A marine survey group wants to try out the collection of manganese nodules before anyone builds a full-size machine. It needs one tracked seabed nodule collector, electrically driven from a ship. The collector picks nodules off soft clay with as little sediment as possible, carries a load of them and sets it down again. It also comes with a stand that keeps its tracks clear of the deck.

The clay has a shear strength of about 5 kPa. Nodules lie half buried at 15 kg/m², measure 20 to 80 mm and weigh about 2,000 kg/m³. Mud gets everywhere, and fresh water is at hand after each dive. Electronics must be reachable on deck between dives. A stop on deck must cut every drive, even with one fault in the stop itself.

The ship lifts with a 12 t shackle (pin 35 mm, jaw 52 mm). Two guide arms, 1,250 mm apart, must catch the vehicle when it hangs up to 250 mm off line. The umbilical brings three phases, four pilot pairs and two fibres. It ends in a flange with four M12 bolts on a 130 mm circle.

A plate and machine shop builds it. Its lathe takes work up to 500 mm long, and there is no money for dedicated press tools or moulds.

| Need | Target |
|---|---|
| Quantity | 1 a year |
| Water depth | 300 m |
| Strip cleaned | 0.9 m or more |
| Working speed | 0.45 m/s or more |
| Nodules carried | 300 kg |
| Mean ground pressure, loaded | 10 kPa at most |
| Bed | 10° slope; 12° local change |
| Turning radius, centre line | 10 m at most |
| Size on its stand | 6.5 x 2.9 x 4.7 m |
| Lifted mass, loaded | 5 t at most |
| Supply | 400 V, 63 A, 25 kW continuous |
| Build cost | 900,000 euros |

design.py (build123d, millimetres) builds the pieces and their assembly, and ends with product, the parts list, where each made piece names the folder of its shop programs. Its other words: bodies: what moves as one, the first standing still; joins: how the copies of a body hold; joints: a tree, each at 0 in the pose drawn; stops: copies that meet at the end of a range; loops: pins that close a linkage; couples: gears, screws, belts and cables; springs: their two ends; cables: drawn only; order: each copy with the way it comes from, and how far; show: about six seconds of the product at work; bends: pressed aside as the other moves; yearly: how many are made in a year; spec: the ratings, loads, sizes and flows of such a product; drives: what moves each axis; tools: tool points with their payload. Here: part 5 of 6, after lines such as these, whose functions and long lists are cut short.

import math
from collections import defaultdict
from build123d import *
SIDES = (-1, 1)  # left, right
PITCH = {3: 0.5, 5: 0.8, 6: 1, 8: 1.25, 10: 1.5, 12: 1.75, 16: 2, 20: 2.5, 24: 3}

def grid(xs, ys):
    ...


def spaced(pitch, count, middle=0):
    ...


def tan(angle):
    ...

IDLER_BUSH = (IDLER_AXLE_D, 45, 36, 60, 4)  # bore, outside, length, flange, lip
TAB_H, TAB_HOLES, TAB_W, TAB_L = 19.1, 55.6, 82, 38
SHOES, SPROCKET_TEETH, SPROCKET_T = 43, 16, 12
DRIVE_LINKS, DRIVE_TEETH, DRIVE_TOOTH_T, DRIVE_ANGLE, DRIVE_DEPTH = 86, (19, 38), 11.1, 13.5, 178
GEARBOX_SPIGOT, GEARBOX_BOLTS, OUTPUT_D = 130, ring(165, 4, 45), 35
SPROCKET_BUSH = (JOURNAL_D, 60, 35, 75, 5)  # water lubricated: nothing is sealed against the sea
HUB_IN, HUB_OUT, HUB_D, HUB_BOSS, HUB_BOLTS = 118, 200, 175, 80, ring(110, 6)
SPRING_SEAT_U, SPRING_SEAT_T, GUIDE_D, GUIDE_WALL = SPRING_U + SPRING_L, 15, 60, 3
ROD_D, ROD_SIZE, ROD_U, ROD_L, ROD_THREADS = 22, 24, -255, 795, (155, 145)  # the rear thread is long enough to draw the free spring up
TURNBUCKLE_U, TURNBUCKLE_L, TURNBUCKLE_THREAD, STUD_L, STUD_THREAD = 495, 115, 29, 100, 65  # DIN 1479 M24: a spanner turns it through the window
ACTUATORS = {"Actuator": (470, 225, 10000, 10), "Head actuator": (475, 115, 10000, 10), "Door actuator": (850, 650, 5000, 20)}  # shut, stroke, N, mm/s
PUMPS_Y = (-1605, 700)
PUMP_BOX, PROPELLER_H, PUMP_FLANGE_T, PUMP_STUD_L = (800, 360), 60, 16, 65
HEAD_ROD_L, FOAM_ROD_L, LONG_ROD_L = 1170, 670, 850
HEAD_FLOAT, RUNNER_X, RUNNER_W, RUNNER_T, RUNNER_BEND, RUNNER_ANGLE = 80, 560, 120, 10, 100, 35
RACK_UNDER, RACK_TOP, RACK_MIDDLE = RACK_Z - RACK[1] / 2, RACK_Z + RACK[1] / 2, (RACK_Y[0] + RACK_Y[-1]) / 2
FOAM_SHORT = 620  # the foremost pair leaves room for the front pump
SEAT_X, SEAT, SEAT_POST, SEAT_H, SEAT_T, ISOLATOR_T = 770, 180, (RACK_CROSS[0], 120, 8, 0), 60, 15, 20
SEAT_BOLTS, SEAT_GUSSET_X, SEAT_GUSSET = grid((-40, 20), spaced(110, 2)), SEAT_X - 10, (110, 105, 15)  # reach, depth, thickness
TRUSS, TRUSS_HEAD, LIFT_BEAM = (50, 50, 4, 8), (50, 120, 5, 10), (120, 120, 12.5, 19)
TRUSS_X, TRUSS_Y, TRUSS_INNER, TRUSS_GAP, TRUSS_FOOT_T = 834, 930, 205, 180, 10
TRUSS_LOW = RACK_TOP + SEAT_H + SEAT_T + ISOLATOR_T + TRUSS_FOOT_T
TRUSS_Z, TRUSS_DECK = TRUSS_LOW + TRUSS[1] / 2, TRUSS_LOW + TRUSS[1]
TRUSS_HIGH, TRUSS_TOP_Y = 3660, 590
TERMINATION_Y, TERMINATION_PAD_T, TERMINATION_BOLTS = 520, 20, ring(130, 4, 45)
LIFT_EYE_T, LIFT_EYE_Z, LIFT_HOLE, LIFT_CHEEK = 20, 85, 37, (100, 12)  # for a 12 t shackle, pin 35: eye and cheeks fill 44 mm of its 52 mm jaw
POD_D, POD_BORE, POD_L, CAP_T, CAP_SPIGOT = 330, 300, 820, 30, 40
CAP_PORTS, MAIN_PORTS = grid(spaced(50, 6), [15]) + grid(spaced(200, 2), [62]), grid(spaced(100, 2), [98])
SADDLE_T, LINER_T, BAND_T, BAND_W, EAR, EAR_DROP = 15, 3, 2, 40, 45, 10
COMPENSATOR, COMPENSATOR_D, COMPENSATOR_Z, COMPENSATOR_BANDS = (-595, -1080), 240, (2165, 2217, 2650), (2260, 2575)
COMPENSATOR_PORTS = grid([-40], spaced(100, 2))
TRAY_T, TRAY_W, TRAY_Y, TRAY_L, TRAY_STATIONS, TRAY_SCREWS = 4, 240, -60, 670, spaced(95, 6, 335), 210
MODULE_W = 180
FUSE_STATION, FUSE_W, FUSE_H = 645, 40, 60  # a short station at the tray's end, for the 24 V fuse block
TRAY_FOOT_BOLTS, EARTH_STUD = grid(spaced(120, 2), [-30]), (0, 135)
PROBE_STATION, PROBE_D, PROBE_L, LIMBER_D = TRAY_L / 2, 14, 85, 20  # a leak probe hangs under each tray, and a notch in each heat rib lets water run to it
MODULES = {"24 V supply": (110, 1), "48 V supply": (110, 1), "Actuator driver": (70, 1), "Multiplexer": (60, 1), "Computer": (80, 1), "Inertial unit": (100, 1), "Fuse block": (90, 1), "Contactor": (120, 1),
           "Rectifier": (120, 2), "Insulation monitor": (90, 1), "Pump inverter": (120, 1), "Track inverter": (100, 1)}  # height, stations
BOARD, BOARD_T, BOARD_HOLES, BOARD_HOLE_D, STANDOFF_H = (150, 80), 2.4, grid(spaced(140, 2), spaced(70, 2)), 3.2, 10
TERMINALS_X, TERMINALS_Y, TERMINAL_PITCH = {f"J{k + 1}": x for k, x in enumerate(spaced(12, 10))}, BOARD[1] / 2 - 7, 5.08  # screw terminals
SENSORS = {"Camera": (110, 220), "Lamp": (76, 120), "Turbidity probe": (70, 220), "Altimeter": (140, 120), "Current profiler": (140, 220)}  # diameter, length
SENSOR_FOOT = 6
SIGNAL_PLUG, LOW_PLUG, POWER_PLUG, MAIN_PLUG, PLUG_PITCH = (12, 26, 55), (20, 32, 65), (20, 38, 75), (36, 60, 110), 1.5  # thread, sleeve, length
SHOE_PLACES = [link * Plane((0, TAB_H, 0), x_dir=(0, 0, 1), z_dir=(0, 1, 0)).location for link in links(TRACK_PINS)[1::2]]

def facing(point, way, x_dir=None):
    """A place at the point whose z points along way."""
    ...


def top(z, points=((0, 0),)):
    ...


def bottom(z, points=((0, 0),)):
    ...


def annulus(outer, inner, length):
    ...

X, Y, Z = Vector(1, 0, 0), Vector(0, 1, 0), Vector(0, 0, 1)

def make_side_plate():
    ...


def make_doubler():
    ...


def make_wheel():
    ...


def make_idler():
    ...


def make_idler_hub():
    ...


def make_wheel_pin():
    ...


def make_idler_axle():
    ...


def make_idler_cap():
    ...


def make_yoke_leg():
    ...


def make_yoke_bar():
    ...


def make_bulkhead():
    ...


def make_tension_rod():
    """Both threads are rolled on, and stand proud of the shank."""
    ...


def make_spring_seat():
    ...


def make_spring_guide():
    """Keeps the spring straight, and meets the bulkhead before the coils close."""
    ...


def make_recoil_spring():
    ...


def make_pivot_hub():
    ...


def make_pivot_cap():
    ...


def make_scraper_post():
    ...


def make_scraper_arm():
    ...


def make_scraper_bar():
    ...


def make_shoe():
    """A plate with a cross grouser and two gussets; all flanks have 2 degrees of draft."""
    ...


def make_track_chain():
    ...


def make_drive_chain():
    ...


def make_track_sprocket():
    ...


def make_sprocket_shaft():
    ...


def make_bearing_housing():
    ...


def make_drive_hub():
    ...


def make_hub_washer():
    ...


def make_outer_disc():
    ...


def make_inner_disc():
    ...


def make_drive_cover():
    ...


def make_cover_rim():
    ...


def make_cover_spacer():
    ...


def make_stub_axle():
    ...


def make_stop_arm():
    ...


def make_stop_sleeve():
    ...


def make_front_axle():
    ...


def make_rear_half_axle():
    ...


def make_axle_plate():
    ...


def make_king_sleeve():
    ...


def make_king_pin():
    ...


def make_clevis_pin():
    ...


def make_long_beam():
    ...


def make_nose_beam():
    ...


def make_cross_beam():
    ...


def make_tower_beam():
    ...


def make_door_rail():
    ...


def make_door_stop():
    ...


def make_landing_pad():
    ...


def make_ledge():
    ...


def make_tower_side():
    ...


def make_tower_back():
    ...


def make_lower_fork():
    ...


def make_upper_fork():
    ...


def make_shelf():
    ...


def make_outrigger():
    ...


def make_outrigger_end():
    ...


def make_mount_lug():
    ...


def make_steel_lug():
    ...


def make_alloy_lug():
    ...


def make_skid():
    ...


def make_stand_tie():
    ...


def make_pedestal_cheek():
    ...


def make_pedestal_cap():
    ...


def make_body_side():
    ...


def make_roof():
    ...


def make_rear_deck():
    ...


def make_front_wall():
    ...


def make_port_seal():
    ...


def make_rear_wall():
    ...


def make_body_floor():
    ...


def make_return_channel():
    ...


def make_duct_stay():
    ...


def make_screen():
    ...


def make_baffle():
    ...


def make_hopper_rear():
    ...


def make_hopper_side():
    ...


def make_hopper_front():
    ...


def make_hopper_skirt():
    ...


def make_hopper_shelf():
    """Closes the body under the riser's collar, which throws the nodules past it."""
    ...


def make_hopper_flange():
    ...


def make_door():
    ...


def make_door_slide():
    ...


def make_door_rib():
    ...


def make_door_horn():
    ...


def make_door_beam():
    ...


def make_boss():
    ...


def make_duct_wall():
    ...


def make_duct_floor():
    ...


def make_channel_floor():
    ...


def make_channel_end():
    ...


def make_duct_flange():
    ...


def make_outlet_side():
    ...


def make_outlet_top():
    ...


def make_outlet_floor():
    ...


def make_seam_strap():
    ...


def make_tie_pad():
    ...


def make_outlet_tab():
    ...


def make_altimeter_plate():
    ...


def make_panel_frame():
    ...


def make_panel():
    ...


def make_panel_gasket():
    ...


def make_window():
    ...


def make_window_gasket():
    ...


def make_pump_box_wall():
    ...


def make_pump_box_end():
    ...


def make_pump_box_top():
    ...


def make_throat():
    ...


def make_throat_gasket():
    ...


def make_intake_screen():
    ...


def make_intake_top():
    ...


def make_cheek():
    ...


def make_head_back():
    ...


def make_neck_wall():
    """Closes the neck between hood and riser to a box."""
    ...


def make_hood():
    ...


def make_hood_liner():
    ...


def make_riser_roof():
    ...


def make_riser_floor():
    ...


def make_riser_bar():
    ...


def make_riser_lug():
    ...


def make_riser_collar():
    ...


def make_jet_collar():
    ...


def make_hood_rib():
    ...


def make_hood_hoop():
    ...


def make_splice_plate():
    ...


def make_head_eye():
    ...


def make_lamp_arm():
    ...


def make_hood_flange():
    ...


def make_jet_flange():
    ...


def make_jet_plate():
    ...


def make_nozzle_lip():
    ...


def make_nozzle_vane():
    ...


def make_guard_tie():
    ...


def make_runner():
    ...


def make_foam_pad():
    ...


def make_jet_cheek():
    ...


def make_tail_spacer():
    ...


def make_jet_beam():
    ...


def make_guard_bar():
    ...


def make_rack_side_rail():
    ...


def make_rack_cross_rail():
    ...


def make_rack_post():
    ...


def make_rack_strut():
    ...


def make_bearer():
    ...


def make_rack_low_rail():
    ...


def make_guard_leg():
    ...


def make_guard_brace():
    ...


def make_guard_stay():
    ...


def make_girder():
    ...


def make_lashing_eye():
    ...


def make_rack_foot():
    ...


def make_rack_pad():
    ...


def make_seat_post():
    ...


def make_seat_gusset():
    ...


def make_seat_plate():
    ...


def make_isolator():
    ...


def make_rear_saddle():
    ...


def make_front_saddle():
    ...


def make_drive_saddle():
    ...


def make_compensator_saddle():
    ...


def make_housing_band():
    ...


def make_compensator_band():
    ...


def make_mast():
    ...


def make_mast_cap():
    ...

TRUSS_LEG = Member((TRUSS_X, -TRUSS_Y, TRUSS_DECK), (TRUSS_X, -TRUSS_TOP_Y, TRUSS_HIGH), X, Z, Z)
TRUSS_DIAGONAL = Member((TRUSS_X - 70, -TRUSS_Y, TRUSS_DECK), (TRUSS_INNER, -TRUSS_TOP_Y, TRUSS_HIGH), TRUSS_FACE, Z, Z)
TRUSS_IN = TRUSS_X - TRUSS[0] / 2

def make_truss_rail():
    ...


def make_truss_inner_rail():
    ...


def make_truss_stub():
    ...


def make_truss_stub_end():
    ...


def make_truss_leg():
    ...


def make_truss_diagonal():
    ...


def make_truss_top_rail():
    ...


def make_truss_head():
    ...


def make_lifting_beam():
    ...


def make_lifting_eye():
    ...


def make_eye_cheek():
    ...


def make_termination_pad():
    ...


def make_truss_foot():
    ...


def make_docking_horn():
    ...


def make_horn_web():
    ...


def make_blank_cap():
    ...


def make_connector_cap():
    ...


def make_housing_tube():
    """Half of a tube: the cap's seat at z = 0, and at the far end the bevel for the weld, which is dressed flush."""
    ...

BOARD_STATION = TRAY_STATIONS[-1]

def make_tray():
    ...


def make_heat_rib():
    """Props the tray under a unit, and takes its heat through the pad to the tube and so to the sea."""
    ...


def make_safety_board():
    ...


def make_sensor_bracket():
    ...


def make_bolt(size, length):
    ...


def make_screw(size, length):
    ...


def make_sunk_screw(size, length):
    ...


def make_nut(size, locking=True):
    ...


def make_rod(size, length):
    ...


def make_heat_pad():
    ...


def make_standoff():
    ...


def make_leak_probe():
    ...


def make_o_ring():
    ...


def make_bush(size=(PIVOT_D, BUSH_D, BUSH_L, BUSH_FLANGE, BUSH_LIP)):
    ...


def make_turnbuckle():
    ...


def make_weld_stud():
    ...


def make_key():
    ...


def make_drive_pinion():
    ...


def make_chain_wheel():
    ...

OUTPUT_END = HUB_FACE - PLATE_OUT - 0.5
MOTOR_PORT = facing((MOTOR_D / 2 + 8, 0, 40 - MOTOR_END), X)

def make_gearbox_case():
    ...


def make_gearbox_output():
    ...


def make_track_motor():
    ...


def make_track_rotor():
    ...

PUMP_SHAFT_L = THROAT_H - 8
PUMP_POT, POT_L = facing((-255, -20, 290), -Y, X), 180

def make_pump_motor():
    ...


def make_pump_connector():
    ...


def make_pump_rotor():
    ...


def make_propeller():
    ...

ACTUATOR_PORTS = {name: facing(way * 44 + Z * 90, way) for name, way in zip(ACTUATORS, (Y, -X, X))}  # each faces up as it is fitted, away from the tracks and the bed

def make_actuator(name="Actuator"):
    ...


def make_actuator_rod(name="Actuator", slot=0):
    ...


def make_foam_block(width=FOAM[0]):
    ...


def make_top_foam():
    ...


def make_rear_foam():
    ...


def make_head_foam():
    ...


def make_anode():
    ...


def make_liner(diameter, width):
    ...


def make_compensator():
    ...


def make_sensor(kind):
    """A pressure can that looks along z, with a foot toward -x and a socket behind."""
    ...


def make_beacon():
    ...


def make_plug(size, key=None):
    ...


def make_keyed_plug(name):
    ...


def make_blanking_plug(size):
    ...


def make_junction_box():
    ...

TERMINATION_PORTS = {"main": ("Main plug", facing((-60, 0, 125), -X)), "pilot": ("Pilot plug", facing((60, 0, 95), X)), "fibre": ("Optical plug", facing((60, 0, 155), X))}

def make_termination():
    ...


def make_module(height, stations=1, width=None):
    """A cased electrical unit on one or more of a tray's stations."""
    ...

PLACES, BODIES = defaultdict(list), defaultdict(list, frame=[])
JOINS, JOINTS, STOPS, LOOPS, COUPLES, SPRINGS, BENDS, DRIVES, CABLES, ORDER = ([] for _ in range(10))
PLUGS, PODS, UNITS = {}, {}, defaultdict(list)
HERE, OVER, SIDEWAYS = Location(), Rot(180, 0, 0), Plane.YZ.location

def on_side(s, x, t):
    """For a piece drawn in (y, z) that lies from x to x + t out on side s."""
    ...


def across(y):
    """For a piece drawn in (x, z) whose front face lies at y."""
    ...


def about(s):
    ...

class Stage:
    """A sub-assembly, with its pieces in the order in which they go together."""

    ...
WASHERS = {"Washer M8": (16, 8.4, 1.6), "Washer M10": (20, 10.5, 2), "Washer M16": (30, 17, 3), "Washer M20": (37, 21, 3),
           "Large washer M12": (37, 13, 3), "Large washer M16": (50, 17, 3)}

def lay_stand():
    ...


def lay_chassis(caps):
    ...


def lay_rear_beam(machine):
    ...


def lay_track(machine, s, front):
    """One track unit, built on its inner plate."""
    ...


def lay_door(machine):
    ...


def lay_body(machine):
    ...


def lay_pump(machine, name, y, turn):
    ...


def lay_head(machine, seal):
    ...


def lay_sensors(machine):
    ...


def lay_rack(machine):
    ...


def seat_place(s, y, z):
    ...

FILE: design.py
def lay_truss(machine):
    truss = Stage("lifting frame", origin=Pos(0, RACK_MIDDLE, 0))
    along = lambda x, z: Pos(x, 0, z) * Rot(0, 0, 90)
    head_z = TRUSS_HIGH + TRUSS_HEAD[1] / 2
    beam = truss.fit("Lifting beam", along(0, head_z))
    heads = {e: truss.fit("Truss head", Pos(0, e * TRUSS_TOP_Y, head_z), Y * e, weld=beam) for e in SIDES}
    beam_top = head_z + LIFT_BEAM[1] / 2
    eye_plate = truss.fit("Lifting eye", Pos(-LIFT_EYE_T / 2, 0, beam_top) * SIDEWAYS, Z, weld=beam)
    for s in SIDES:
        truss.fit("Eye cheek", facing((s * LIFT_EYE_T / 2, 0, beam_top + LIFT_EYE_Z), X * s), weld=eye_plate)
    pad = Pos(0, TERMINATION_Y, beam_top)
    truss.fit("Termination pad", pad, weld=beam)
    centre = TRUSS_DIAGONAL.place.position
    other_hand = Pos(-centre.X, centre.Y, centre.Z) * OVER * Pos(-centre) * TRUSS_DIAGONAL.place
    for s in SIDES:
        truss.fit("Truss top rail", along(s * TRUSS_X, head_z), weld=list(heads.values()))
        legs = [truss.fit("Truss leg", about(-e) * Pos(TRUSS_X * (-e * s - 1), 0, 0) * TRUSS_LEG.place, -Z, weld=heads[e]) for e in SIDES]
        rail = truss.fit("Truss rail", along(s * TRUSS_X, TRUSS_Z), -Z, weld=legs)
        stubs = []
        for e in SIDES:
            diagonal = truss.fit("Truss diagonal", about(-e) * (TRUSS_DIAGONAL.place if e != s else other_hand), Y * e, weld=heads[e])
            stubs.append(truss.fit("Truss stub", Pos(s * (TRUSS_IN + TRUSS_GAP) / 2, e * TRUSS_Y, TRUSS_Z), -Z, weld=[rail, diagonal]))
            truss.fit("Truss stub end", Pos(0, e * TRUSS_Y, TRUSS_Z + 15) * on_side(s, TRUSS_GAP - 8, 8), X * -s, weld=stubs[-1])
            truss.fit("Truss foot", truss.origin.inverse() * seat_place(s, e, TRUSS_LOW - TRUSS_FOOT_T), -Z, weld=[rail, stubs[-1]])
        inner = truss.fit("Truss inner rail", along(s * TRUSS_INNER, TRUSS_Z), -Z, weld=stubs)
        horn = truss.fit("Docking horn", Pos(0, TRUSS_Y, TRUSS_DECK) * about(s) * across(4), Y, weld=stubs[1])
        truss.fit("Horn web", Pos(s * TRUSS_INNER, TRUSS_Y - 4, TRUSS_DECK) * about(-1) * on_side(1, -4, 8), Z, weld=[horn, inner])
    termination = pad * Pos(0, 0, TERMINATION_PAD_T)
    truss.fit("Termination", termination)
    truss.bolts("Bolt M12x30", [termination * p for p in top(15, TERMINATION_BOLTS)])
    for key, (name, port) in TERMINATION_PORTS.items():
        truss.plug(("umbilical", key), name, termination * port)
    seats = [seat_place(s, e, RACK_TOP + SEAT_H + SEAT_T) for s, e in grid(SIDES, SIDES)]
    machine.several("Isolator", seats)
    machine.take(truss, Z, 200)
    for seat, (s, e) in zip(seats, grid(SIDES, SIDES)):
        outer, inner = [[seat * p for p in top(ISOLATOR_T + TRUSS_FOOT_T, SEAT_BOLTS[row::2])] for row in (s == e, s != e)]
        machine.bolts("Bolt M12x45", outer)
        machine.thread_in("Bolt M12x45", inner, [0, 0, 50], [0, -200 * e, 0], [0, 0, 200])


def lay_machine():
    machine = Stage("collector")
    stand, caps = lay_stand()
    machine.take(stand, Z, 0)
    machine.take(lay_chassis(caps), Z, 200)
    lay_rear_beam(machine)
    lay_door(machine)
    seal = lay_body(machine)
    lay_head(machine, seal)
    for front in (False, True):
        for s in SIDES:
            lay_track(machine, s, front)
    lay_sensors(machine)
    lay_pump(machine, "front pump", PUMPS_Y[1], -90)
    lay_rack(machine)
    lay_pump(machine, "rear pump", PUMPS_Y[0], 0)
    lay_truss(machine)
    ORDER.extend(machine.steps)


lay_machine()


# ---- Cables; outside they are tied to the frames every 300 mm, and the ties are left out
def cable(d, start, end, *corners, finish="black rubber"):
    """From plug to plug round corners (x, y, z), or (body, x, y, z) where they move with a link."""
    leads = [[(body, (place * Pos(0, 0, out)).position) for out in (0, 5 * d + 20)] for body, place in (PLUGS[start], PLUGS[end])]
    way = leads[0] + [(c[0] if len(c) > 3 else "frame", Vector(c[-3:])) for c in corners] + leads[1][::-1]
    through = []
    for k, ((body, p), (next_body, q)) in enumerate(zip(way, way[1:])):
        length, along = (q - p).length, (q - p).normalized()
        bend = min(length / 2, 200)
        points = [(body, p)] if k == 0 else [(next_body, q)] if k == len(way) - 2 else [(body, p + along * bend), (next_body, q - along * bend)][:1 + (length > 420)]
        through += [[on, list(point), list(along)] for on, point in points]
    CABLES.append({"d": d, "finish": finish, "through": through})


def lay_power_cables():
    cable(25, ("umbilical", "main"), ("power", 8), (-420, 800, 3900), (-300, 1020, 3600), (-70, 1180, 3000), (-20, 1570, 2720), (130, 1760, 2450), (370, 1680, 2230), (330, 1410, 2208))
    cable(12, ("umbilical", "pilot"), ("power", 6), (260, 900, 3850), (30, 1190, 3000), (100, 1560, 2740), (230, 1640, 2400), (180, 1520, 2150))
    cable(8, ("umbilical", "fibre"), ("control", 7), (190, 450, 3830), (130, -300, 3810), (230, -540, 3800), (640, -900, 2950), (600, -1240, 2700))
    cable(22, ("power", 9), ("drive", 8), (480, 1310, 2230), (760, 1580, 2280), (1150, 1540, 2330), (1190, 1410, 2590))  # both hang in a loop, so that either plug draws back
    cable(10, ("power", 7), ("drive", 6), (480, 1260, 2172), (760, 1600, 2230), (1000, 1620, 2380), (990, 1470, 2572))
    lane = lambda x, end=-500: [(x, 950, 1690), (x, end, 1690)]
    drop = lambda x, port: [(690 + 0.8 * x, PLUGS["drive", port][1].position.Y, 2300), (500 + 0.8 * x, 1600 - x, 1800), (560, 1600 - x, 1690), (x, 1600 - x, 1690)]
    cable(14, ("power", 4), ("control", 0), (-60, 1275, 1850), (0, 1160, 1720), *lane(200), (200, -990, 1690), (620, -985, 1740))
    cable(14, ("power", 5), ("control", 1), (-30, 1225, 1870), (30, 1180, 1725), *lane(216), (216, -970, 1690), (640, -960, 1740), (660, -1000, 2100))
    cable(12, ("drive", 7), ("control", 6), *drop(232, 7), *lane(232), (232, -950, 1690), (700, -935, 1750), (700, -1060, 2390))
    cable(16, ("drive", 2), "front pump", (940, 1375, 2400), (740, 1290, 2100), (520, 1220, 1880), (-100, 1060, 1930), (-400, 1085, 1960), (-390, 1100, 2150))
    cable(16, ("drive", 3), "rear pump", *drop(255, 3), *lane(255), (255, -1200, 1750), (400, -1300, 1760), (440, -1600, 1950), (200, -1740, 2300), (-100, -1930, 2200))
    for k, (port, name, s) in enumerate(((0, "front right", 1), (1, "front left", -1), (4, "rear right", 1), (5, "rear left", -1))):
        x, y = 280 + 22 * k, -710 + 30 * k
        down = [*drop(x, port), *lane(x, y + 60), (650, y, 1760), (620 + 16 * k, y - 60 - 130 * (k == 2), 1150 + 25 * (k > 1))]
        if name.startswith("front"):  # over the rear track's nose, inboard of where it swings, and out behind the hopper's skirt
            under = ([(620, -400, 1130)] if s > 0 else [(-300, -700, 1150), (-400, -380, 1130)]) + [(s * 290, -160, 980), (s * 290, 120, 720), (s * 500, 140, 690), (s * 630, 570, 880)]
        else:
            under = [(s * 300, -1000 + 200 * (s < 0), 1170), (s * 300, -1420, 1140), (s * 420, -1620, 1000)]
        cable(14, ("drive", port), name, *down, *under)


def lay_signal_cables():
    for k, (s, n) in enumerate(grid(SIDES, range(3))):
        x = s * (440 + 25 * n)
        loop = {(-1, 0): [(-620, -2150, 1700), (-600, -1950, 1740)], (1, 0): [(200, -2020, 1900), (380, -1900, 1750)], (1, 1): [(430, -2050, 1500), (440, -2350, 1540), (420, -2340, 1690), (420, -1950, 1680)],
                (1, 2): [(640, -2350, 1450), (640, -2150, 1500), (620, -1950, 1740)]}.get((s, n), [])
        cable(8, ("outlet", s, n), ("deck box", k + 1), *loop, (x, -1780, 1730), (x, -1450, 1690), (x - s * 30, -1370 + 12 * n, 1690), (s * 170, -1330 + 30 * n, 1900))
    cable(8, "side", ("deck box", 0), (-640, -1800, 1760), (-530, -1600, 1690), (-480, -1350, 1700), (-200, -1280, 1880))
    for k in range(5):
        y = PLUGS["roof", k][1].position.Y
        cable(8, ("roof", k), ("roof box", k), (-300 + 15 * k, y + 120, 1720), (-250 + 12 * k, -380 + math.copysign(160, y + 380), 1860))
    on_head = lambda *points: [("head", *p) for p in points]
    cable(8, "left head lamp", ("head box", 1), *on_head((-620, 2620, 1760), (-420, 2150, 1770), (420, 2050, 1720), (780, 1900, 1760)))
    cable(8, "right head lamp", ("head box", 5), *on_head((780, 2400, 1640)))
    cable(8, "head camera", ("head box", 3), *on_head((30, 2800, 1720), (420, 2400, 1760), (780, 2100, 1740)))
    cable(8, "head height", ("head box", 7), *on_head((230, 3130, 1570), (260, 2800, 1720), (480, 2440, 1790), (820, 2150, 1720)))
    cable(10, ("head box", 6), ("roof box", 6), *on_head((800, 1800, 1760), (420, 1700, 1720)), (420, 1400, 1780), (185, 1100, 1680), (185, -100, 1680), (100, -250, 1930))
    cable(8, "beacon", ("roof box", 5), (-830, -1040, 2700), (-830, -1000, 2100), (-640, -960, 1860), (-300, -930, 1860), (-100, -600, 1920))
    cable(8, "under", ("left low box", 0), (-400, -1380, 1100), (-470, -1120, 780))
    cable(10, "door actuator", ("left low box", 1), (0, -440, 830), (-400, -430, 800), (-470, -760, 760))
    cable(10, "steer actuator", ("right low box", 0), (430, -700, 800), (470, -880, 780))
    cable(10, "head actuator", ("right low box", 1), (160, 1300, 800), (290, 1130, 690), (290, 200, 685), (270, -300, 680), (300, -520, 800), (470, -780, 990), (490, -940, 950))  # on top of the long beam, inboard of the rear track at full lock
    cable(12, ("right low box", 2), ("control", 2), (620, -1000, 1200), (620, -1130, 1900))
    cable(12, ("left low box", 3), ("control", 3), (-440, -900, 1000), (-250, -1050, 1090), (300, -1090, 1090), (660, -1130, 1250), (690, -1185, 2340))
    cable(10, ("deck box", 7), ("control", 4), (150, -1100, 1980), (400, -1235, 1950), (600, -1235, 2000))
    cable(10, ("roof box", 7), ("control", 5), (200, -450, 1900), (400, -1000, 1800), (450, -1270, 1850), (680, -1285, 1950), (680, -1285, 2340))
    cable(8, ("compensator", 0), ("left low box", 5), (-660, -1160, 1900), (-640, -1230, 1600), (-630, -1360, 1250), (-560, -1100, 760), finish="#2a4fa8 plastic")
    cable(12, ("compensator", 1), ("left low box", 2), (-670, -1090, 1900), (-620, -1200, 1600), (-610, -1330, 1250), (-540, -1100, 800), finish="#9aa0a8 plastic")  # oil hoses
    cable(12, ("left low box", 4), ("right low box", 3), (-440, -800, 1000), (-260, -960, 1100), (260, -960, 1100), (440, -960, 1000), finish="#9aa0a8 plastic")


# Inside the housings every lead has a lane of its own over the units
CORE, CORE_PITCH, WIRE_BEND = 8, 9.5, 3.5  # a single core of 16 mm2, good for 85 A; bends have a radius of 3.5 diameters
LANES, LANE_Y, CORE_Y = (-86, -68, -14, 14, 68, 86, -77, 77), 105, MAIN_PORTS[0][1]  # for each of the small ports
PHASES, POLES = spaced(CORE_PITCH, 3), spaced(2 * CORE_PITCH, 2)
FUSES = len(TRAY_STATIONS)  # the 24 V fuse block comes after the control housing's other units
# Port, unit and the lead's diameter: 10 is four cores of 4 mm2, 8 four of 1.5 mm2 with their signal pairs, 6 a pair of 1 mm2; the thinner ones carry signals or light
WIRING = {"control": [(0, 0, 8), (1, 1, 8), (2, 2, 8), (3, 2, 8), (4, FUSES, 8), (5, FUSES, 8), (6, 4, 5), (7, 3, 3)],
          "power": [(4, 0, 8), (5, 0, 8), (6, 3, 4)],
          "drive": [(2, 0, 10), (3, 1, 10), (0, 2, 8), (1, 3, 8), (4, 4, 8), (5, 5, 8), (6, 0, 5), (7, 5, 5)]}
MAINS = [("power", 0, 0, PHASES), ("power", 1, 2, POLES), ("drive", 0, 0, POLES)]  # housing, main port, unit, cores
MAIN_LANE = MAIN_PORTS[0][0]
PROBE_UNITS = {"control": 4, "power": 3, "drive": 4}  # the unit that feeds and reads each leak probe: computer, insulation monitor, a track inverter
# From unit to unit: diameter and lanes
JUMPERS = {"control": [(1, 2, CORE, [MAIN_LANE + x for x in POLES]), (0, FUSES, CORE, [45 + x for x in POLES]),  # each supply's output
                       *[(k, FUSES, 6, [14 - 14 * k]) for k in range(2, FUSES)],  # fused 24 V to driver, multiplexer, computer and inertial unit
                       *[(k, k + 1, 5, [0]) for k in range(2, FUSES - 1)], (3, FUSES, 5, [14])],  # data
           "power": [*[(k, k + 1, CORE, [MAIN_LANE + x for x in PHASES]) for k in range(2)], (0, 1, 8, [-28]), (0, 3, 8, [22])],
           "drive": [jumper for k in range(5) for jumper in ((k, k + 1, CORE, [MAIN_LANE + x for x in POLES]), (k, k + 1, 5, [0]))]}


def wire(d, pod, *corners, finish="black rubber"):
    """Through corners in the housing's own frame."""
    way = [(PODS[pod] * Pos(corner)).position for corner in corners]
    runs = [(q - p).normalized() for p, q in zip(way, way[1:])]
    through = [(way[0], runs[0])]
    for p, a, b in zip(way[1:], runs, runs[1:]):
        setback = WIRE_BEND * d * tan(a.get_angle(b) / 2)
        through += [(p - a * setback, a), (p + b * setback, b)]
    CABLES.append({"d": d, "finish": finish, "through": [["frame", list(p), list(along)] for p, along in through + [(way[-1], runs[-1])]]})


def from_port(port, y=LANE_Y):
    return [(*CAP_PORTS[port], POWER_PLUG[0]), (*CAP_PORTS[port], 88), (LANES[port], y, 118)]


def lay_looms():
    inside = CAP_T + CAP_SPIGOT
    earth = lambda d, pod, p, stem: wire(d, pod, (*p, stem), (*p, inside + 40), (*EARTH_STUD, inside + 40), (*EARTH_STUD, inside + 6), finish="#8fb820 plastic")
    for pod, units in UNITS.items():
        for port, unit, d in WIRING[pod]:
            y, z, _ = units[unit]
            wire(d, pod, *from_port(port), (LANES[port], LANE_Y, z), (LANES[port], y, z))
        for first, second, d, lanes in JUMPERS[pod]:
            (y0, _, z0), (y1, z1, _) = units[first], units[second]
            for x in lanes:
                wire(d, pod, (x, y0, z0), (x, CORE_Y, z0), (x, CORE_Y, z1), (x, y1, z1))
        edge, under, over, z0, z1 = TRAY_W / 2 + 8, TRAY_Y - 8, TRAY_Y + 40, inside + PROBE_STATION, units[PROBE_UNITS[pod]][1]
        wire(4, pod, (PROBE_D / 2, under, z0), (edge, under, z0), (edge, over, z0), (edge, over, z1), (MODULE_W / 2, over, z1))
    for pod, port, unit, cores in MAINS:
        middle, (y, z, _) = MAIN_PORTS[port][0], UNITS[pod][unit]
        for x in cores:
            wire(CORE, pod, (middle + x, CORE_Y, MAIN_PLUG[0]), (middle + x, CORE_Y, z), (middle + x, y, z))
        earth(CORE, pod, (middle, CORE_Y + 10), MAIN_PLUG[0])
    (x, y), (fuses_y, fuses_z, _) = CAP_PORTS[3], UNITS["control"][FUSES]  # the left low box's camera and level sensor have a fused way of their own
    wire(6, "control", (x + 5, y - 5, POWER_PLUG[0]), (x + 5, y - 5, 95), (x + 5, LANE_Y, 125), (x + 5, LANE_Y, fuses_z), (x + 5, fuses_y, fuses_z))
    earth(4, "control", (CAP_PORTS[0][0] + 4, CAP_PORTS[0][1] + 4), POWER_PLUG[0])


def lay_board_wires():
    """Twin wires: both stop channels and the reset to the pilot port, coils and mirror contacts to the contactor, 24 V and the trip to the insulation monitor, torque off to the drive housing."""
    y, z = TRAY_Y + TRAY_T + STANDOFF_H + BOARD_T + 4, CAP_T + CAP_SPIGOT + BOARD_STATION + TERMINALS_Y
    ends = [("port", 6)] * 3 + [("unit", 1)] * 3 + [("unit", 3)] * 2 + [("port", 7)] * 2
    for k, (x, (kind, n)) in enumerate(zip(TERMINALS_X.values(), ends)):
        high = LANE_Y + 4 + 4 * (k % 3)
        if kind == "port":
            way = [(LANES[n], high, z + 40), *from_port(n, high)[::-1]]
        else:
            top_y, _, row = UNITS["power"][n]
            way = [(x, high, z + 40), (x, high, row), (x, top_y, row)]
        wire(4, "power", (x, y, z), (x, y, z + 40), *way, finish="#2a4fa8 plastic")


lay_power_cables()
lay_signal_cables()
lay_looms()
lay_board_wires()


def copies(name, piece):
    return [place * piece for place in PLACES[name]]


if __name__ == "__main__":
    assembly = Compound(children=[
        *copies("Skid", make_skid()),  # Skid
        *copies("Pedestal cheek", make_pedestal_cheek()),  # Pedestal cheek
        *copies("Pedestal cap", make_pedestal_cap()),  # Pedestal cap
        *copies("Stand tie", make_stand_tie()),  # Stand tie
        *copies("Front axle", make_front_axle()),  # Front axle
        *copies("Stop arm", make_stop_arm()),  # Stop arm
        *copies("Stub axle", make_stub_axle()),  # Stub axle
        *copies("Long beam", make_long_beam()),  # Long beam
        *copies("Nose beam", make_nose_beam()),  # Nose beam
        *copies("Cross beam", make_cross_beam()),  # Cross beam
        *copies("Tower beam", make_tower_beam()),  # Tower beam
        *copies("Door rail", make_door_rail()),  # Door rail
        *copies("Door stop", make_door_stop()),  # Door stop
        *copies("Ledge", make_ledge()),  # Ledge
        *copies("Landing pad", make_landing_pad()),  # Landing pad
        *copies("Steel lug", make_steel_lug()),  # Steel lug
        *copies("Tower side", make_tower_side()),  # Tower side
        *copies("Upper fork", make_upper_fork()),  # Upper fork
        *copies("Tower back", make_tower_back()),  # Tower back
        *copies("Lower fork", make_lower_fork()),  # Lower fork
        *copies("Outrigger", make_outrigger()),  # Outrigger
        *copies("Shelf", make_shelf()),  # Shelf
        *copies("Outrigger end", make_outrigger_end()),  # Outrigger end
        *copies("Stop sleeve", make_stop_sleeve()),  # Stop sleeve
        *copies("Anode", make_anode()),  # Anode
        *copies("Junction box", make_junction_box()),  # Junction box
        *copies("Signal plug", make_plug(SIGNAL_PLUG)),  # Signal plug
        *copies("Hose coupling", make_plug(SIGNAL_PLUG)),  # Hose coupling
        *copies("Blanking plug", make_blanking_plug(SIGNAL_PLUG)),  # Blanking plug
        *copies("King sleeve", make_king_sleeve()),  # King sleeve
        *copies("Axle plate", make_axle_plate()),  # Axle plate
        *copies("Rear half axle", make_rear_half_axle()),  # Rear half axle
        *copies("Bush", make_bush()),  # Bush
        *copies("King pin", make_king_pin()),  # King pin
        *copies("Actuator", make_actuator()),  # Actuator
        *copies("Actuator rod", make_actuator_rod()),  # Actuator rod
        *copies("Head actuator", make_actuator("Head actuator")),  # Head actuator
        *copies("Head actuator rod", make_actuator_rod("Head actuator", HEAD_FLOAT)),  # Head actuator rod
        *copies("Door actuator", make_actuator("Door actuator")),  # Door actuator
        *copies("Door actuator rod", make_actuator_rod("Door actuator")),  # Door actuator rod
        *copies("Clevis pin", make_clevis_pin()),  # Clevis pin
        *copies("Body side", make_body_side()),  # Body side
        *copies("Body floor", make_body_floor()),  # Body floor
        *copies("Front wall", make_front_wall()),  # Front wall
        *copies("Screen", make_screen()),  # Screen
        *copies("Baffle", make_baffle()),  # Baffle
        *copies("Return channel", make_return_channel()),  # Return channel
        *copies("Rear wall", make_rear_wall()),  # Rear wall
        *copies("Roof", make_roof()),  # Roof
        *copies("Duct wall", make_duct_wall()),  # Duct wall
        *copies("Duct floor", make_duct_floor()),  # Duct floor
        *copies("Channel floor", make_channel_floor()),  # Channel floor
        *copies("Channel end", make_channel_end()),  # Channel end
        *copies("Rear deck", make_rear_deck()),  # Rear deck
        *copies("Duct stay", make_duct_stay()),  # Duct stay
        *copies("Duct flange", make_duct_flange()),  # Duct flange
        *copies("Hopper rear", make_hopper_rear()),  # Hopper rear
        *copies("Hopper side", make_hopper_side()),  # Hopper side
        *copies("Hopper front", make_hopper_front()),  # Hopper front
        *copies("Hopper skirt", make_hopper_skirt()),  # Hopper skirt
        *copies("Hopper shelf", make_hopper_shelf()),  # Hopper shelf
        *copies("Hopper flange", make_hopper_flange()),  # Hopper flange
        *copies("Alloy lug", make_alloy_lug()),  # Alloy lug
        *copies("Rack pad", make_rack_pad()),  # Rack pad
        *copies("Boss", make_boss()),  # Boss
        *copies("Throat", make_throat()),  # Throat
        *copies("Throat gasket", make_throat_gasket()),  # Throat gasket
        *copies("Pump box wall", make_pump_box_wall()),  # Pump box wall
        *copies("Pump box end", make_pump_box_end()),  # Pump box end
        *copies("Pump box top", make_pump_box_top()),  # Pump box top
        *copies("Intake screen", make_intake_screen()),  # Intake screen
        *copies("Intake top", make_intake_top()),  # Intake top
        *copies("Door", make_door()),  # Door
        *copies("Door horn", make_door_horn()),  # Door horn
        *copies("Door beam", make_door_beam()),  # Door beam
        *copies("Door rib", make_door_rib()),  # Door rib
        *copies("Door slide", make_door_slide()),  # Door slide
        *copies("Port seal", make_port_seal()),  # Port seal
        *copies("Mount lug", make_mount_lug()),  # Mount lug
        *copies("Seam strap", make_seam_strap()),  # Seam strap
        *copies("Panel frame", make_panel_frame()),  # Panel frame
        *copies("Panel", make_panel()),  # Panel
        *copies("Panel gasket", make_panel_gasket()),  # Panel gasket
        *copies("Window gasket", make_window_gasket()),  # Window gasket
        *copies("Window", make_window()),  # Window
        *copies("Outlet side", make_outlet_side()),  # Outlet side

        *copies("Outlet top", make_outlet_top()),  # Outlet top
        *copies("Outlet floor", make_outlet_floor()),  # Outlet floor
        *copies("Outlet tab", make_outlet_tab()),  # Outlet tab
        *copies("Tie pad", make_tie_pad()),  # Tie pad
        *copies("Altimeter plate", make_altimeter_plate()),  # Altimeter plate
        *copies("Cheek", make_cheek()),  # Cheek
        *copies("Head back", make_head_back()),  # Head back
        *copies("Hood liner", make_hood_liner()),  # Hood liner
        *copies("Riser roof", make_riser_roof()),  # Riser roof
        *copies("Riser floor", make_riser_floor()),  # Riser floor
        *copies("Hood", make_hood()),  # Hood
        *copies("Neck wall", make_neck_wall()),  # Neck wall
        *copies("Riser bar", make_riser_bar()),  # Riser bar
        *copies("Riser lug", make_riser_lug()),  # Riser lug
        *copies("Riser collar", make_riser_collar()),  # Riser collar
        *copies("Jet collar", make_jet_collar()),  # Jet collar
        *copies("Hood flange", make_hood_flange()),  # Hood flange
        *copies("Hood rib", make_hood_rib()),  # Hood rib
        *copies("Hood hoop", make_hood_hoop()),  # Hood hoop
        *copies("Head eye", make_head_eye()),  # Head eye
        *copies("Lamp arm", make_lamp_arm()),  # Lamp arm
        *copies("Splice plate", make_splice_plate()),  # Splice plate
        *copies("Jet flange", make_jet_flange()),  # Jet flange
        *copies("Jet plate", make_jet_plate()),  # Jet plate
        *copies("Nozzle lip", make_nozzle_lip()),  # Nozzle lip
        *copies("Nozzle vane", make_nozzle_vane()),  # Nozzle vane
        *copies("Guard tie", make_guard_tie()),  # Guard tie
        *copies("Jet cheek", make_jet_cheek()),  # Jet cheek
        *copies("Jet beam", make_jet_beam()),  # Jet beam
        *copies("Guard bar", make_guard_bar()),  # Guard bar
        *copies("Runner", make_runner()),  # Runner
        *copies("Tail spacer", make_tail_spacer()),  # Tail spacer
        *copies("Head foam", make_head_foam()),  # Head foam
        *copies("Foam pad", make_foam_pad()),  # Foam pad
        *copies("Head rod", make_rod(16, HEAD_ROD_L)),  # Head rod
        *copies("Sensor bracket", make_sensor_bracket()),  # Sensor bracket
        *copies("Lamp", make_sensor("Lamp")),  # Lamp
        *copies("Side plate", make_side_plate()),  # Side plate
        *copies("Pivot hub", make_pivot_hub()),  # Pivot hub
        *copies("Wheel pin", make_wheel_pin()),  # Wheel pin
        *copies("Wheel", make_wheel()),  # Wheel
        *copies("Yoke bar", make_yoke_bar()),  # Yoke bar
        *copies("Yoke leg", make_yoke_leg()),  # Yoke leg
        *copies("Tension rod", make_tension_rod()),  # Tension rod
        *copies("Weld stud", make_weld_stud()),  # Weld stud
        *copies("Turnbuckle", make_turnbuckle()),  # Turnbuckle
        *copies("Spring seat", make_spring_seat()),  # Spring seat
        *copies("Spring guide", make_spring_guide()),  # Spring guide
        *copies("Recoil spring", make_recoil_spring()),  # Recoil spring
        *copies("Bulkhead", make_bulkhead()),  # Bulkhead
        *copies("Idler", make_idler()),  # Idler
        *copies("Idler hub", make_idler_hub()),  # Idler hub
        *copies("Idler bush", make_bush(IDLER_BUSH)),  # Idler bush
        *copies("Idler axle", make_idler_axle()),  # Idler axle
        *copies("Bearing housing", make_bearing_housing()),  # Bearing housing
        *copies("Sprocket bush", make_bush(SPROCKET_BUSH)),  # Sprocket bush
        *copies("Sprocket shaft", make_sprocket_shaft()),  # Sprocket shaft
        *copies("Track sprocket", make_track_sprocket()),  # Track sprocket
        *copies("Doubler", make_doubler()),  # Doubler
        *copies("Idler cap", make_idler_cap()),  # Idler cap
        *copies("Key", make_key()),  # Key
        *copies("Drive hub", make_drive_hub()),  # Drive hub
        *copies("Chain wheel", make_chain_wheel()),  # Chain wheel
        *copies("Hub washer", make_hub_washer()),  # Hub washer
        *copies("Outer disc", make_outer_disc()),  # Outer disc
        *copies("Inner disc", make_inner_disc()),  # Inner disc
        *copies("Gearbox case", make_gearbox_case()),  # Gearbox case
        *copies("Gearbox output", make_gearbox_output()),  # Gearbox output
        *copies("Track motor", make_track_motor()),  # Track motor
        *copies("Track rotor", make_track_rotor()),  # Track rotor
        *copies("Drive pinion", make_drive_pinion()),  # Drive pinion
        *copies("Drive chain", make_drive_chain()),  # Drive chain
        *copies("Cover spacer", make_cover_spacer()),  # Cover spacer
        *copies("Drive cover", make_drive_cover()),  # Drive cover
        *copies("Cover rim", make_cover_rim()),  # Cover rim
        *copies("Track chain", make_track_chain()),  # Track chain
        *copies("Shoe", make_shoe()),  # Shoe
        *copies("Scraper bar", make_scraper_bar()),  # Scraper bar
        *copies("Scraper post", make_scraper_post()),  # Scraper post
        *copies("Scraper arm", make_scraper_arm()),  # Scraper arm
        *copies("Pivot cap", make_pivot_cap()),  # Pivot cap
        *copies("Turbidity probe", make_sensor("Turbidity probe")),  # Turbidity probe
        *copies("Altimeter", make_sensor("Altimeter")),  # Altimeter
        *copies("Current profiler", make_sensor("Current profiler")),  # Current profiler
        *copies("Camera", make_sensor("Camera")),  # Camera
        *copies("Pump motor", make_pump_motor()),  # Pump motor
        *copies("Pump connector", make_pump_connector()),  # Pump connector
        *copies("Pump rotor", make_pump_rotor()),  # Pump rotor
        *copies("Propeller", make_propeller()),  # Propeller
        *copies("Rack side rail", make_rack_side_rail()),  # Rack side rail
        *copies("Rack cross rail", make_rack_cross_rail()),  # Rack cross rail
        *copies("Rack post", make_rack_post()),  # Rack post
        *copies("Guard leg", make_guard_leg()),  # Guard leg
        *copies("Guard brace", make_guard_brace()),  # Guard brace
        *copies("Guard stay", make_guard_stay()),  # Guard stay
        *copies("Rack foot", make_rack_foot()),  # Rack foot
        *copies("Seat post", make_seat_post()),  # Seat post
        *copies("Seat plate", make_seat_plate()),  # Seat plate
        *copies("Seat gusset", make_seat_gusset()),  # Seat gusset
        *copies("Rack strut", make_rack_strut()),  # Rack strut
        *copies("Bearer", make_bearer()),  # Bearer
        *copies("Girder", make_girder()),  # Girder
        *copies("Lashing eye", make_lashing_eye()),  # Lashing eye
        *copies("Rack low rail", make_rack_low_rail()),  # Rack low rail
        *copies("Rear saddle", make_rear_saddle()),  # Rear saddle
        *copies("Front saddle", make_front_saddle()),  # Front saddle
        *copies("Drive saddle", make_drive_saddle()),  # Drive saddle
        *copies("Compensator saddle", make_compensator_saddle()),  # Compensator saddle
        *copies("Mast", make_mast()),  # Mast
        *copies("Mast cap", make_mast_cap()),  # Mast cap
        *copies("Beacon", make_beacon()),  # Beacon
        *copies("Foam block", make_foam_block()),  # Foam block
        *copies("Short foam block", make_foam_block(FOAM_SHORT)),  # Short foam block
        *copies("Foam rod", make_rod(16, FOAM_ROD_L)),  # Foam rod
        *copies("Top foam block", make_top_foam()),  # Top foam block
        *copies("Rear foam block", make_rear_foam()),  # Rear foam block
        *copies("Long foam rod", make_rod(16, LONG_ROD_L)),  # Long foam rod
        *copies("Pump stud", make_rod(12, PUMP_STUD_L)),  # Pump stud
        *copies("Connector cap", make_connector_cap()),  # Connector cap
        *copies("O-ring", make_o_ring()),  # O-ring
        *copies("Tray", make_tray()),  # Tray
        *copies("Heat rib", make_heat_rib()),  # Heat rib
        *copies("Heat pad", make_heat_pad()),  # Heat pad
        *copies("24 V supply", make_module(*MODULES["24 V supply"])),  # 24 V supply
        *copies("24 V fuse block", make_module(FUSE_H, width=FUSE_W)),  # 24 V fuse block
        *copies("48 V supply", make_module(*MODULES["48 V supply"])),  # 48 V supply
        *copies("Actuator driver", make_module(*MODULES["Actuator driver"])),  # Actuator driver
        *copies("Multiplexer", make_module(*MODULES["Multiplexer"])),  # Multiplexer
        *copies("Computer", make_module(*MODULES["Computer"])),  # Computer
        *copies("Inertial unit", make_module(*MODULES["Inertial unit"])),  # Inertial unit
        *copies("Housing tube", make_housing_tube()),  # Housing tube
        *copies("Blank cap", make_blank_cap()),  # Blank cap
        *copies("Housing liner", make_liner(POD_D, BAND_W + 50)),  # Housing liner
        *copies("Housing band", make_housing_band()),  # Housing band
        *copies("Contactor", make_module(*MODULES["Contactor"])),  # Contactor
        *copies("Fuse block", make_module(*MODULES["Fuse block"])),  # Fuse block
        *copies("Rectifier", make_module(*MODULES["Rectifier"])),  # Rectifier
        *copies("Insulation monitor", make_module(*MODULES["Insulation monitor"])),  # Insulation monitor
        *copies("Standoff", make_standoff()),  # Standoff
        *copies("Leak probe", make_leak_probe()),  # Leak probe
        *copies("Safety board", make_safety_board()),  # Safety board
        *copies("Large blanking plug", make_blanking_plug(POWER_PLUG)),  # Large blanking plug
        *copies("Main plug", make_keyed_plug("Main plug")),  # Main plug
        *copies("Link plug", make_keyed_plug("Link plug")),  # Link plug
        *copies("Power plug", make_keyed_plug("Power plug")),  # Power plug
        *copies("Pump plug", make_keyed_plug("Pump plug")),  # Pump plug
        *copies("Mains plug", make_keyed_plug("Mains plug")),  # Mains plug
        *copies("Switched plug", make_keyed_plug("Switched plug")),  # Switched plug
        *copies("48 V plug", make_keyed_plug("48 V plug")),  # 48 V plug
        *copies("24 V plug", make_keyed_plug("24 V plug")),  # 24 V plug
        *copies("Bus plug", make_keyed_plug("Bus plug")),  # Bus plug
        *copies("Pilot plug", make_keyed_plug("Pilot plug")),  # Pilot plug
        *copies("Torque-off plug", make_keyed_plug("Torque-off plug")),  # Torque-off plug
        *copies("Actuator plug", make_keyed_plug("Actuator plug")),  # Actuator plug
        *copies("Main blanking plug", make_blanking_plug(MAIN_PLUG)),  # Main blanking plug
        *copies("Optical plug", make_plug(POWER_PLUG)),  # Optical plug
        *copies("Relief valve", make_blanking_plug(SIGNAL_PLUG)),  # Relief valve
        *copies("Pump inverter", make_module(*MODULES["Pump inverter"])),  # Pump inverter
        *copies("Track inverter", make_module(*MODULES["Track inverter"])),  # Track inverter
        *copies("Compensator", make_compensator()),  # Compensator
        *copies("Compensator liner", make_liner(COMPENSATOR_D, BAND_W)),  # Compensator liner
        *copies("Compensator band", make_compensator_band()),  # Compensator band
        *copies("Lifting beam", make_lifting_beam()),  # Lifting beam
        *copies("Truss head", make_truss_head()),  # Truss head
        *copies("Lifting eye", make_lifting_eye()),  # Lifting eye
        *copies("Eye cheek", make_eye_cheek()),  # Eye cheek
        *copies("Termination pad", make_termination_pad()),  # Termination pad
        *copies("Truss top rail", make_truss_top_rail()),  # Truss top rail
        *copies("Truss leg", make_truss_leg()),  # Truss leg
        *copies("Truss rail", make_truss_rail()),  # Truss rail
        *copies("Truss diagonal", make_truss_diagonal()),  # Truss diagonal
        *copies("Truss stub", make_truss_stub()),  # Truss stub
        *copies("Truss stub end", make_truss_stub_end()),  # Truss stub end
        *copies("Truss foot", make_truss_foot()),  # Truss foot
        *copies("Truss inner rail", make_truss_inner_rail()),  # Truss inner rail
        *copies("Docking horn", make_docking_horn()),  # Docking horn
        *copies("Horn web", make_horn_web()),  # Horn web
        *copies("Termination", make_termination()),  # Termination
        *copies("Isolator", make_isolator()),  # Isolator
        *copies("Bolt M10x16", make_bolt(10, 16)),  # Bolt M10x16
        *copies("Bolt M10x20", make_bolt(10, 20)),  # Bolt M10x20
        *copies("Bolt M10x25", make_bolt(10, 25)),  # Bolt M10x25
        *copies("Bolt M10x30", make_bolt(10, 30)),  # Bolt M10x30
        *copies("Bolt M10x35", make_bolt(10, 35)),  # Bolt M10x35
        *copies("Bolt M10x40", make_bolt(10, 40)),  # Bolt M10x40
        *copies("Bolt M12x160", make_bolt(12, 160)),  # Bolt M12x160
        *copies("Bolt M12x30", make_bolt(12, 30)),  # Bolt M12x30
        *copies("Bolt M12x35", make_bolt(12, 35)),  # Bolt M12x35
        *copies("Bolt M12x40", make_bolt(12, 40)),  # Bolt M12x40
        *copies("Bolt M12x45", make_bolt(12, 45)),  # Bolt M12x45
        *copies("Bolt M16x40", make_bolt(16, 40)),  # Bolt M16x40
        *copies("Bolt M16x45", make_bolt(16, 45)),  # Bolt M16x45
        *copies("Bolt M16x60", make_bolt(16, 60)),  # Bolt M16x60
        *copies("Bolt M20x35", make_bolt(20, 35)),  # Bolt M20x35
        *copies("Bolt M8x16", make_bolt(8, 16)),  # Bolt M8x16
        *copies("Bolt M8x20", make_bolt(8, 20)),  # Bolt M8x20
        *copies("Bolt M8x25", make_bolt(8, 25)),  # Bolt M8x25
        *copies("Bolt M8x30", make_bolt(8, 30)),  # Bolt M8x30
        *copies("Large washer M12", annulus(*WASHERS["Large washer M12"])),  # Large washer M12
        *copies("Large washer M16", annulus(*WASHERS["Large washer M16"])),  # Large washer M16
        *copies("Lock nut M12", make_nut(12)),  # Lock nut M12
        *copies("Lock nut M16", make_nut(16)),  # Lock nut M16
        *copies("Lock nut M8", make_nut(8)),  # Lock nut M8
        *copies("Nut M24", make_nut(24, locking=False)),  # Nut M24
        *copies("Screw M3x8", make_screw(3, 8)),  # Screw M3x8
        *copies("Screw M5x16", make_screw(5, 16)),  # Screw M5x16
        *copies("Screw M6x10", make_screw(6, 10)),  # Screw M6x10
        *copies("Screw M6x40", make_screw(6, 40)),  # Screw M6x40
        *copies("Screw M8x130", make_screw(8, 130)),  # Screw M8x130
        *copies("Screw M8x20", make_screw(8, 20)),  # Screw M8x20
        *copies("Sunk screw M6x16", make_sunk_screw(6, 16)),  # Sunk screw M6x16
        *copies("Washer M10", annulus(*WASHERS["Washer M10"])),  # Washer M10
        *copies("Washer M16", annulus(*WASHERS["Washer M16"])),  # Washer M16
        *copies("Washer M20", annulus(*WASHERS["Washer M20"])),  # Washer M20
        *copies("Washer M8", annulus(*WASHERS["Washer M8"])),  # Washer M8
    ])

ALLOY, BAR_ALLOY, STEEL, STAINLESS = "aluminium 5052-H32", "aluminium 6061-T6", "structural steel S355", "stainless steel 316"
BLACK, GREY, RED, WINE, OXIDE, YELLOW = "#2a2d33 paint", "#74747a paint", "#d42436 paint", "#8e1c2c paint", "#641420 paint", "#e8a400 plastic"


def made(material, finish, *names, **more):
    return {name: {"folder": name.lower().replace(" ", "_"), "material": material, "finish": finish, **more} for name in names}


def bought(what, material, finish, grams, *threads):
    return {"bought": what, "material": material, "finish": finish, "grams": grams, **({"threads": list(threads)} if threads else {})}


def thread(place, size, length, male=False, pitch=None):
    return {"male": male, "d": size, "pitch": pitch or PITCH[size], "from": list(place.position), "to": list((place * Pos(0, 0, -length)).position)}


def socket(place, plug=SIGNAL_PLUG):
    return thread(place, plug[0], plug[0] + 2, pitch=PLUG_PITCH)


def stem(plug):
    return thread(HERE, plug[0], plug[0], True, PLUG_PITCH)


def sensor_threads(kind):
    d, length = SENSORS[kind]
    return thread(facing((-d / 2 - SENSOR_FOOT, 0, 0), -X), 10, 15), socket(bottom(-length / 2)[0])


GEARMOTOR = "oil-filled subsea brushless servo motor 560 V 1.5 kW 8 N m, with resolver, pressure bladder and planetary gearbox 20:1"
PUMP_MOTOR = "oil-filled subsea induction motor IEC 132 B5, 400 V 7.5 kW 1450 rpm, with extended shaft, face seal and pressure bladder"
ACTUATOR, HEAD_ACTUATOR, DOOR_ACTUATOR = [f"oil-filled subsea linear actuator 48 V 300 W, {force / 1000:g} kN, stroke {stroke}, self-locking screw, with its own pressure bladder, position sensor and end stops"
                                          for _, stroke, force, _ in ACTUATORS.values()]
HEAD_ACTUATOR += f", static load 30 kN, rod eye slotted {HEAD_FLOAT}"
SHELLS = {MAIN_PLUG: (STAINLESS, "stainless steel", 1300), **{size: ("acetal (POM)", "#d81e28 plastic", grams) for size, grams in ((POWER_PLUG, 240), (LOW_PLUG, 170), (SIGNAL_PLUG, 70))}}
HARD_CHAIN = "hardened steel, zinc-flake coated and greased"
BUOYANCY = "rigid syntactic buoyancy block, 450 kg/m3, skinned, "
STANDARDS = {"Bolt": "ISO4017", "Screw": "ISO4762", "Sunk screw": "ISO10642", "Nut": "ISO4032", "Lock nut": "ISO7040", "Washer": "ISO7089"}  # all A4 stainless; screws without a lock nut go in with medium threadlocker
FASTENERS = [(name, *name.rsplit(" ", 1)) for name in PLACES if name.rsplit(" ", 1)[0] in STANDARDS]

PIECES = {
    **made("mild steel S235", OXIDE, "Skid", "Stand tie", "Pedestal cheek", "Pedestal cap"),
    **made(STEEL, GREY, "Front axle", "Long beam", "Nose beam", "Cross beam", "Ledge", "Landing pad", "Steel lug", "Stop arm", "Tower side", "Tower beam", "Tower back", "Upper fork", "Lower fork", "Shelf",
           "Outrigger", "Outrigger end", "King sleeve", "Axle plate", "Rear half axle"),
    **made(STAINLESS, "stainless steel", "Stub axle", "Stop sleeve", "King pin", "Clevis pin", "Pivot cap", "Wheel pin", "Idler axle", "Idler cap", "Yoke bar", "Yoke leg", "Sprocket shaft", "Track sprocket",
           "Spring guide", "Door rail", "Door stop", "Hub washer", "Housing band", "Compensator band", "Sensor bracket"),
    **made(STAINLESS, "stainless steel", "Tension rod", threads=[thread(Pos(0, 0, z), ROD_SIZE, length, True) for z, length in zip((ROD_THREADS[0], ROD_L), ROD_THREADS)]),
    **made(STAINLESS, "stainless steel", "Spring seat", threads=[thread(Pos(0, 0, SPRING_SEAT_T), ROD_SIZE, SPRING_SEAT_T)]),
    **made("spring steel", "#55585e paint", "Recoil spring"),
    **made(STEEL, "zinc steel", "Idler", "Idler hub"),
    **made(ALLOY, "#a9abae paint", "Side plate", "Doubler", "Altimeter plate"),
    **made(ALLOY, "aluminium", "Scraper arm", "Mount lug", "Rack foot", "Seat plate", "Seat gusset", "Rear saddle", "Front saddle", "Drive saddle", "Compensator saddle", "Mast cap", "Tray", "Heat rib", "Girder", "Lashing eye", "Tie pad"),
    **made(BAR_ALLOY, "aluminium", "Pivot hub", "Bulkhead", "Bearing housing", "Cover spacer", "Scraper post", "Scraper bar", "Rack side rail", "Rack cross rail", "Rack post", "Rack strut", "Rack low rail",
           "Bearer", "Guard leg", "Guard brace", "Guard stay", "Seat post", "Mast"),
    **made("aluminium A356", "aluminium", "Shoe"),  # aged to T6
    **made("acetal (POM)", "black plastic", "Wheel"),
    **made("acetal (POM)", "white plastic", "Isolator", "Door slide"),
    **made(BAR_ALLOY, "#e4e0d8 paint", "Drive hub"),
    **made(ALLOY, WINE, "Drive cover", "Cover rim"),
    **made(ALLOY, BLACK, "Outer disc", "Inner disc", "Body side", "Body floor", "Front wall", "Rear wall", "Roof", "Screen", "Baffle", "Return channel", "Channel floor", "Channel end", "Rear deck",
           "Duct wall", "Duct floor", "Duct flange", "Outlet side", "Outlet top", "Outlet floor", "Outlet tab", "Hopper rear", "Hopper side", "Hopper front", "Hopper shelf", "Hopper flange", "Alloy lug",
           "Rack pad", "Seam strap", "Pump box wall", "Pump box end", "Pump box top", "Intake screen", "Intake top", "Door", "Door rib", "Door horn", "Panel frame", "Panel", "Cheek", "Head back", "Neck wall", "Hood", "Hood liner",
           "Riser roof", "Riser floor", "Riser collar", "Jet collar", "Hood flange", "Hood rib", "Hood hoop", "Head eye", "Riser lug", "Splice plate"),
    **made(BAR_ALLOY, BLACK, "Riser bar", "Door beam", "Boss", "Lamp arm", "Duct stay", "Throat"),
    **made(ALLOY, RED, "Jet flange", "Jet plate", "Nozzle lip", "Nozzle vane", "Guard tie", "Jet cheek", "Runner"),
    **made(BAR_ALLOY, RED, "Jet beam", "Guard bar"),
    **made("rubber EPDM", "black rubber", "Port seal", "Panel gasket", "Window gasket", "Throat gasket", "Foam pad"),
    **made("acrylic", "clear", "Window"),
    **made(STEEL, RED, "Truss rail", "Truss inner rail", "Truss stub", "Truss stub end", "Truss leg", "Truss diagonal", "Truss top rail", "Truss head", "Truss foot", "Lifting beam", "Lifting eye",
           "Eye cheek", "Termination pad", "Docking horn", "Horn web"),
    **made(BAR_ALLOY, "#a3a9b1 paint", "Housing tube", "Connector cap", "Blank cap"),  # hard anodised all over, and painted outside
    **made("FR4", "green plastic", "Safety board"),
    **made(BAR_ALLOY, "aluminium", "Tail spacer"),
    **made(ALLOY, BLACK, "Hopper skirt"),
    **{name: {"bought": f"{STANDARDS[kind]} {size}", "material": STAINLESS, "finish": "stainless steel"} for name, kind, size in FASTENERS},
    "Large washer M12": bought("large washer ISO 7093 M12", STAINLESS, "stainless steel", 22),
    "Large washer M16": bought("large washer ISO 7093 M16", STAINLESS, "stainless steel", 41),
    "Head rod": {"bought": f"ROD M16x{HEAD_ROD_L}", "material": STAINLESS, "finish": "stainless steel"},
    "Foam rod": {"bought": f"ROD M16x{FOAM_ROD_L}", "material": STAINLESS, "finish": "stainless steel"},
    "Long foam rod": {"bought": f"ROD M16x{LONG_ROD_L}", "material": STAINLESS, "finish": "stainless steel"},
    "Pump stud": {"bought": f"ROD M12x{PUMP_STUD_L}", "material": STAINLESS, "finish": "stainless steel"},
    "O-ring": {"bought": "ORING 292x5", "material": "rubber NBR"},
    "Standoff": bought("male-female standoff M3 x 10", "brass", "brass", 2, thread(HERE, 3, TRAY_T, True), thread(Pos(0, 0, STANDOFF_H), 3, 7)),
    "Leak probe": bought("leak probe 24 V 0.2 W with a contact that opens when its tip is wet, stud M5", "PC", "#d0d0cc plastic", 20, thread(HERE, 5, TRAY_T, True)),
    "Bush": bought("flanged water-lubricated composite bush 70 x 80 x 50", "phenolic laminate", "#4a4034 plastic", 100),
    "Sprocket bush": bought("flanged water-lubricated composite bush 50 x 60 x 40", "phenolic laminate", "#4a4034 plastic", 58),
    "Idler bush": bought("flanged water-lubricated composite bush 35 x 45 x 40", "phenolic laminate", "#4a4034 plastic", 41),
    "Turnbuckle": bought("hexagon turnbuckle DIN 1479 M24, right and left hand", STAINLESS, "stainless steel", 580, *[thread(Pos(0, 0, z), ROD_SIZE, TURNBUCKLE_THREAD) for z in (TURNBUCKLE_THREAD, TURNBUCKLE_L)]),
    "Weld stud": bought("weld-on end for a turnbuckle, M24 left hand x 100", STAINLESS, "stainless steel", 340, thread(Pos(0, 0, STUD_THREAD), ROD_SIZE, STUD_THREAD, True)),
    "Heat pad": bought("thermal gap pad 20 x 1.5, 3 W/mK, self-adhesive, with a sliding film", "silicone", "#8fa4c8 plastic", 22),
    "Key": bought("parallel key DIN 6885 A 14 x 9 x 70", STAINLESS, "steel", 66),
    "Chain wheel": bought("plate sprocket 12B-1, 38 hardened teeth, bored 80, 6 x M10, zinc-flake coated", "steel C45", "#3b2a26 paint", 3100, *[thread(p, 10, DRIVE_TOOTH_T) for p in top(0, HUB_BOLTS)]),
    "Drive pinion": bought("sprocket 12B-1, 19 hardened teeth, bore 35 with keyway, zinc-flake coated", "steel C45", "zinc steel", 1500),
    "Drive chain": bought(f"roller chain 12B-1, {DRIVE_LINKS} links, {HARD_CHAIN}, working load 7 kN", "alloy steel 42CrMo4", "#3b2a26 paint", 1900),
    "Track chain": bought(f"roller chain C2080H with K1 attachments and M10 weld nuts, {2 * SHOES} links, {HARD_CHAIN}, working load 10 kN", "alloy steel 42CrMo4", "#5d6a72 paint", 13700,
                          *[thread(shoe * p, 10, 12) for shoe in SHOE_PLACES for p in top(0, grid(spaced(TAB_HOLES, 2), [0]))]),
    "Gearbox case": bought(GEARMOTOR, "aluminium 6061-T6", WINE, 10000, *[thread(p, 10, 22) for p in top(0, GEARBOX_BOLTS)]),
    "Gearbox output": bought(GEARMOTOR, STAINLESS, "steel", 9000, thread(Pos(0, 0, OUTPUT_END), 12, 28)),
    "Track motor": bought(GEARMOTOR, STAINLESS, "stainless steel", 13000, socket(MOTOR_PORT, POWER_PLUG)),
    "Track rotor": bought(GEARMOTOR, "steel C45", "steel", 4500),
    "Pump motor": bought(PUMP_MOTOR, "aluminium A356", "#55636f paint", 72000),
    "Pump connector": bought(PUMP_MOTOR, STAINLESS, "stainless steel", 4000, socket(Pos(0, 0, POT_L), POWER_PLUG)),
    "Pump rotor": bought(PUMP_MOTOR, STAINLESS, "steel", 24000, thread(bottom(0.5 - PUMP_SHAFT_L)[0], 12, 28)),
    "Propeller": bought("four-blade ducted propeller 216, bore 30 with keyway", "phosphor bronze", "bronze", 3400),
    "Actuator": bought(ACTUATOR, STAINLESS, "stainless steel", 9000, socket(ACTUATOR_PORTS["Actuator"])),
    "Actuator rod": bought(ACTUATOR, STAINLESS, "chrome", 2000),
    "Head actuator": bought(HEAD_ACTUATOR, STAINLESS, "stainless steel", 10000, socket(ACTUATOR_PORTS["Head actuator"])),
    "Head actuator rod": bought(HEAD_ACTUATOR, STAINLESS, "chrome", 2400),
    "Door actuator": bought(DOOR_ACTUATOR, STAINLESS, "stainless steel", 13000, socket(ACTUATOR_PORTS["Door actuator"])),
    "Door actuator rod": bought(DOOR_ACTUATOR, STAINLESS, "chrome", 4200),
    "Foam block": bought(BUOYANCY + "840 x 270 x 560", "epoxy with glass microspheres", YELLOW, 56800),
    "Short foam block": bought(BUOYANCY + "620 x 270 x 560", "epoxy with glass microspheres", YELLOW, 41900),
    "Top foam block": bought(BUOYANCY + "1690 x 265 x 210", "epoxy with glass microspheres", YELLOW, 36300),
    "Rear foam block": bought(BUOYANCY + "1120 x 160 x 560", "epoxy with glass microspheres", YELLOW, 45000),
    "Head foam": bought(BUOYANCY + "for the head", "epoxy with glass microspheres", YELLOW, 49800),
    "Anode": bought("zinc disc anode 80 x 25", "zinc", "zinc", 780),
    "Housing liner": bought("rubber clamp liner 90 x 3 for a 330 tube", "rubber CR", "black rubber", 300),
    "Compensator liner": bought("rubber clamp liner 40 x 3 for a 240 tube", "rubber CR", "black rubber", 130),
    "Compensator": bought("oil pressure compensator 10 l, 0.5 bar, with level sensor 24 V 1 W", "PVC", "#7d8792 plastic", 24000, *[socket(p) for p in bottom(COMPENSATOR_Z[0], COMPENSATOR_PORTS)]),
    "Camera": bought("subsea camera 24 V 8 W", "titanium grade 2", "#8fa0a0 paint", 3500, *sensor_threads("Camera")),
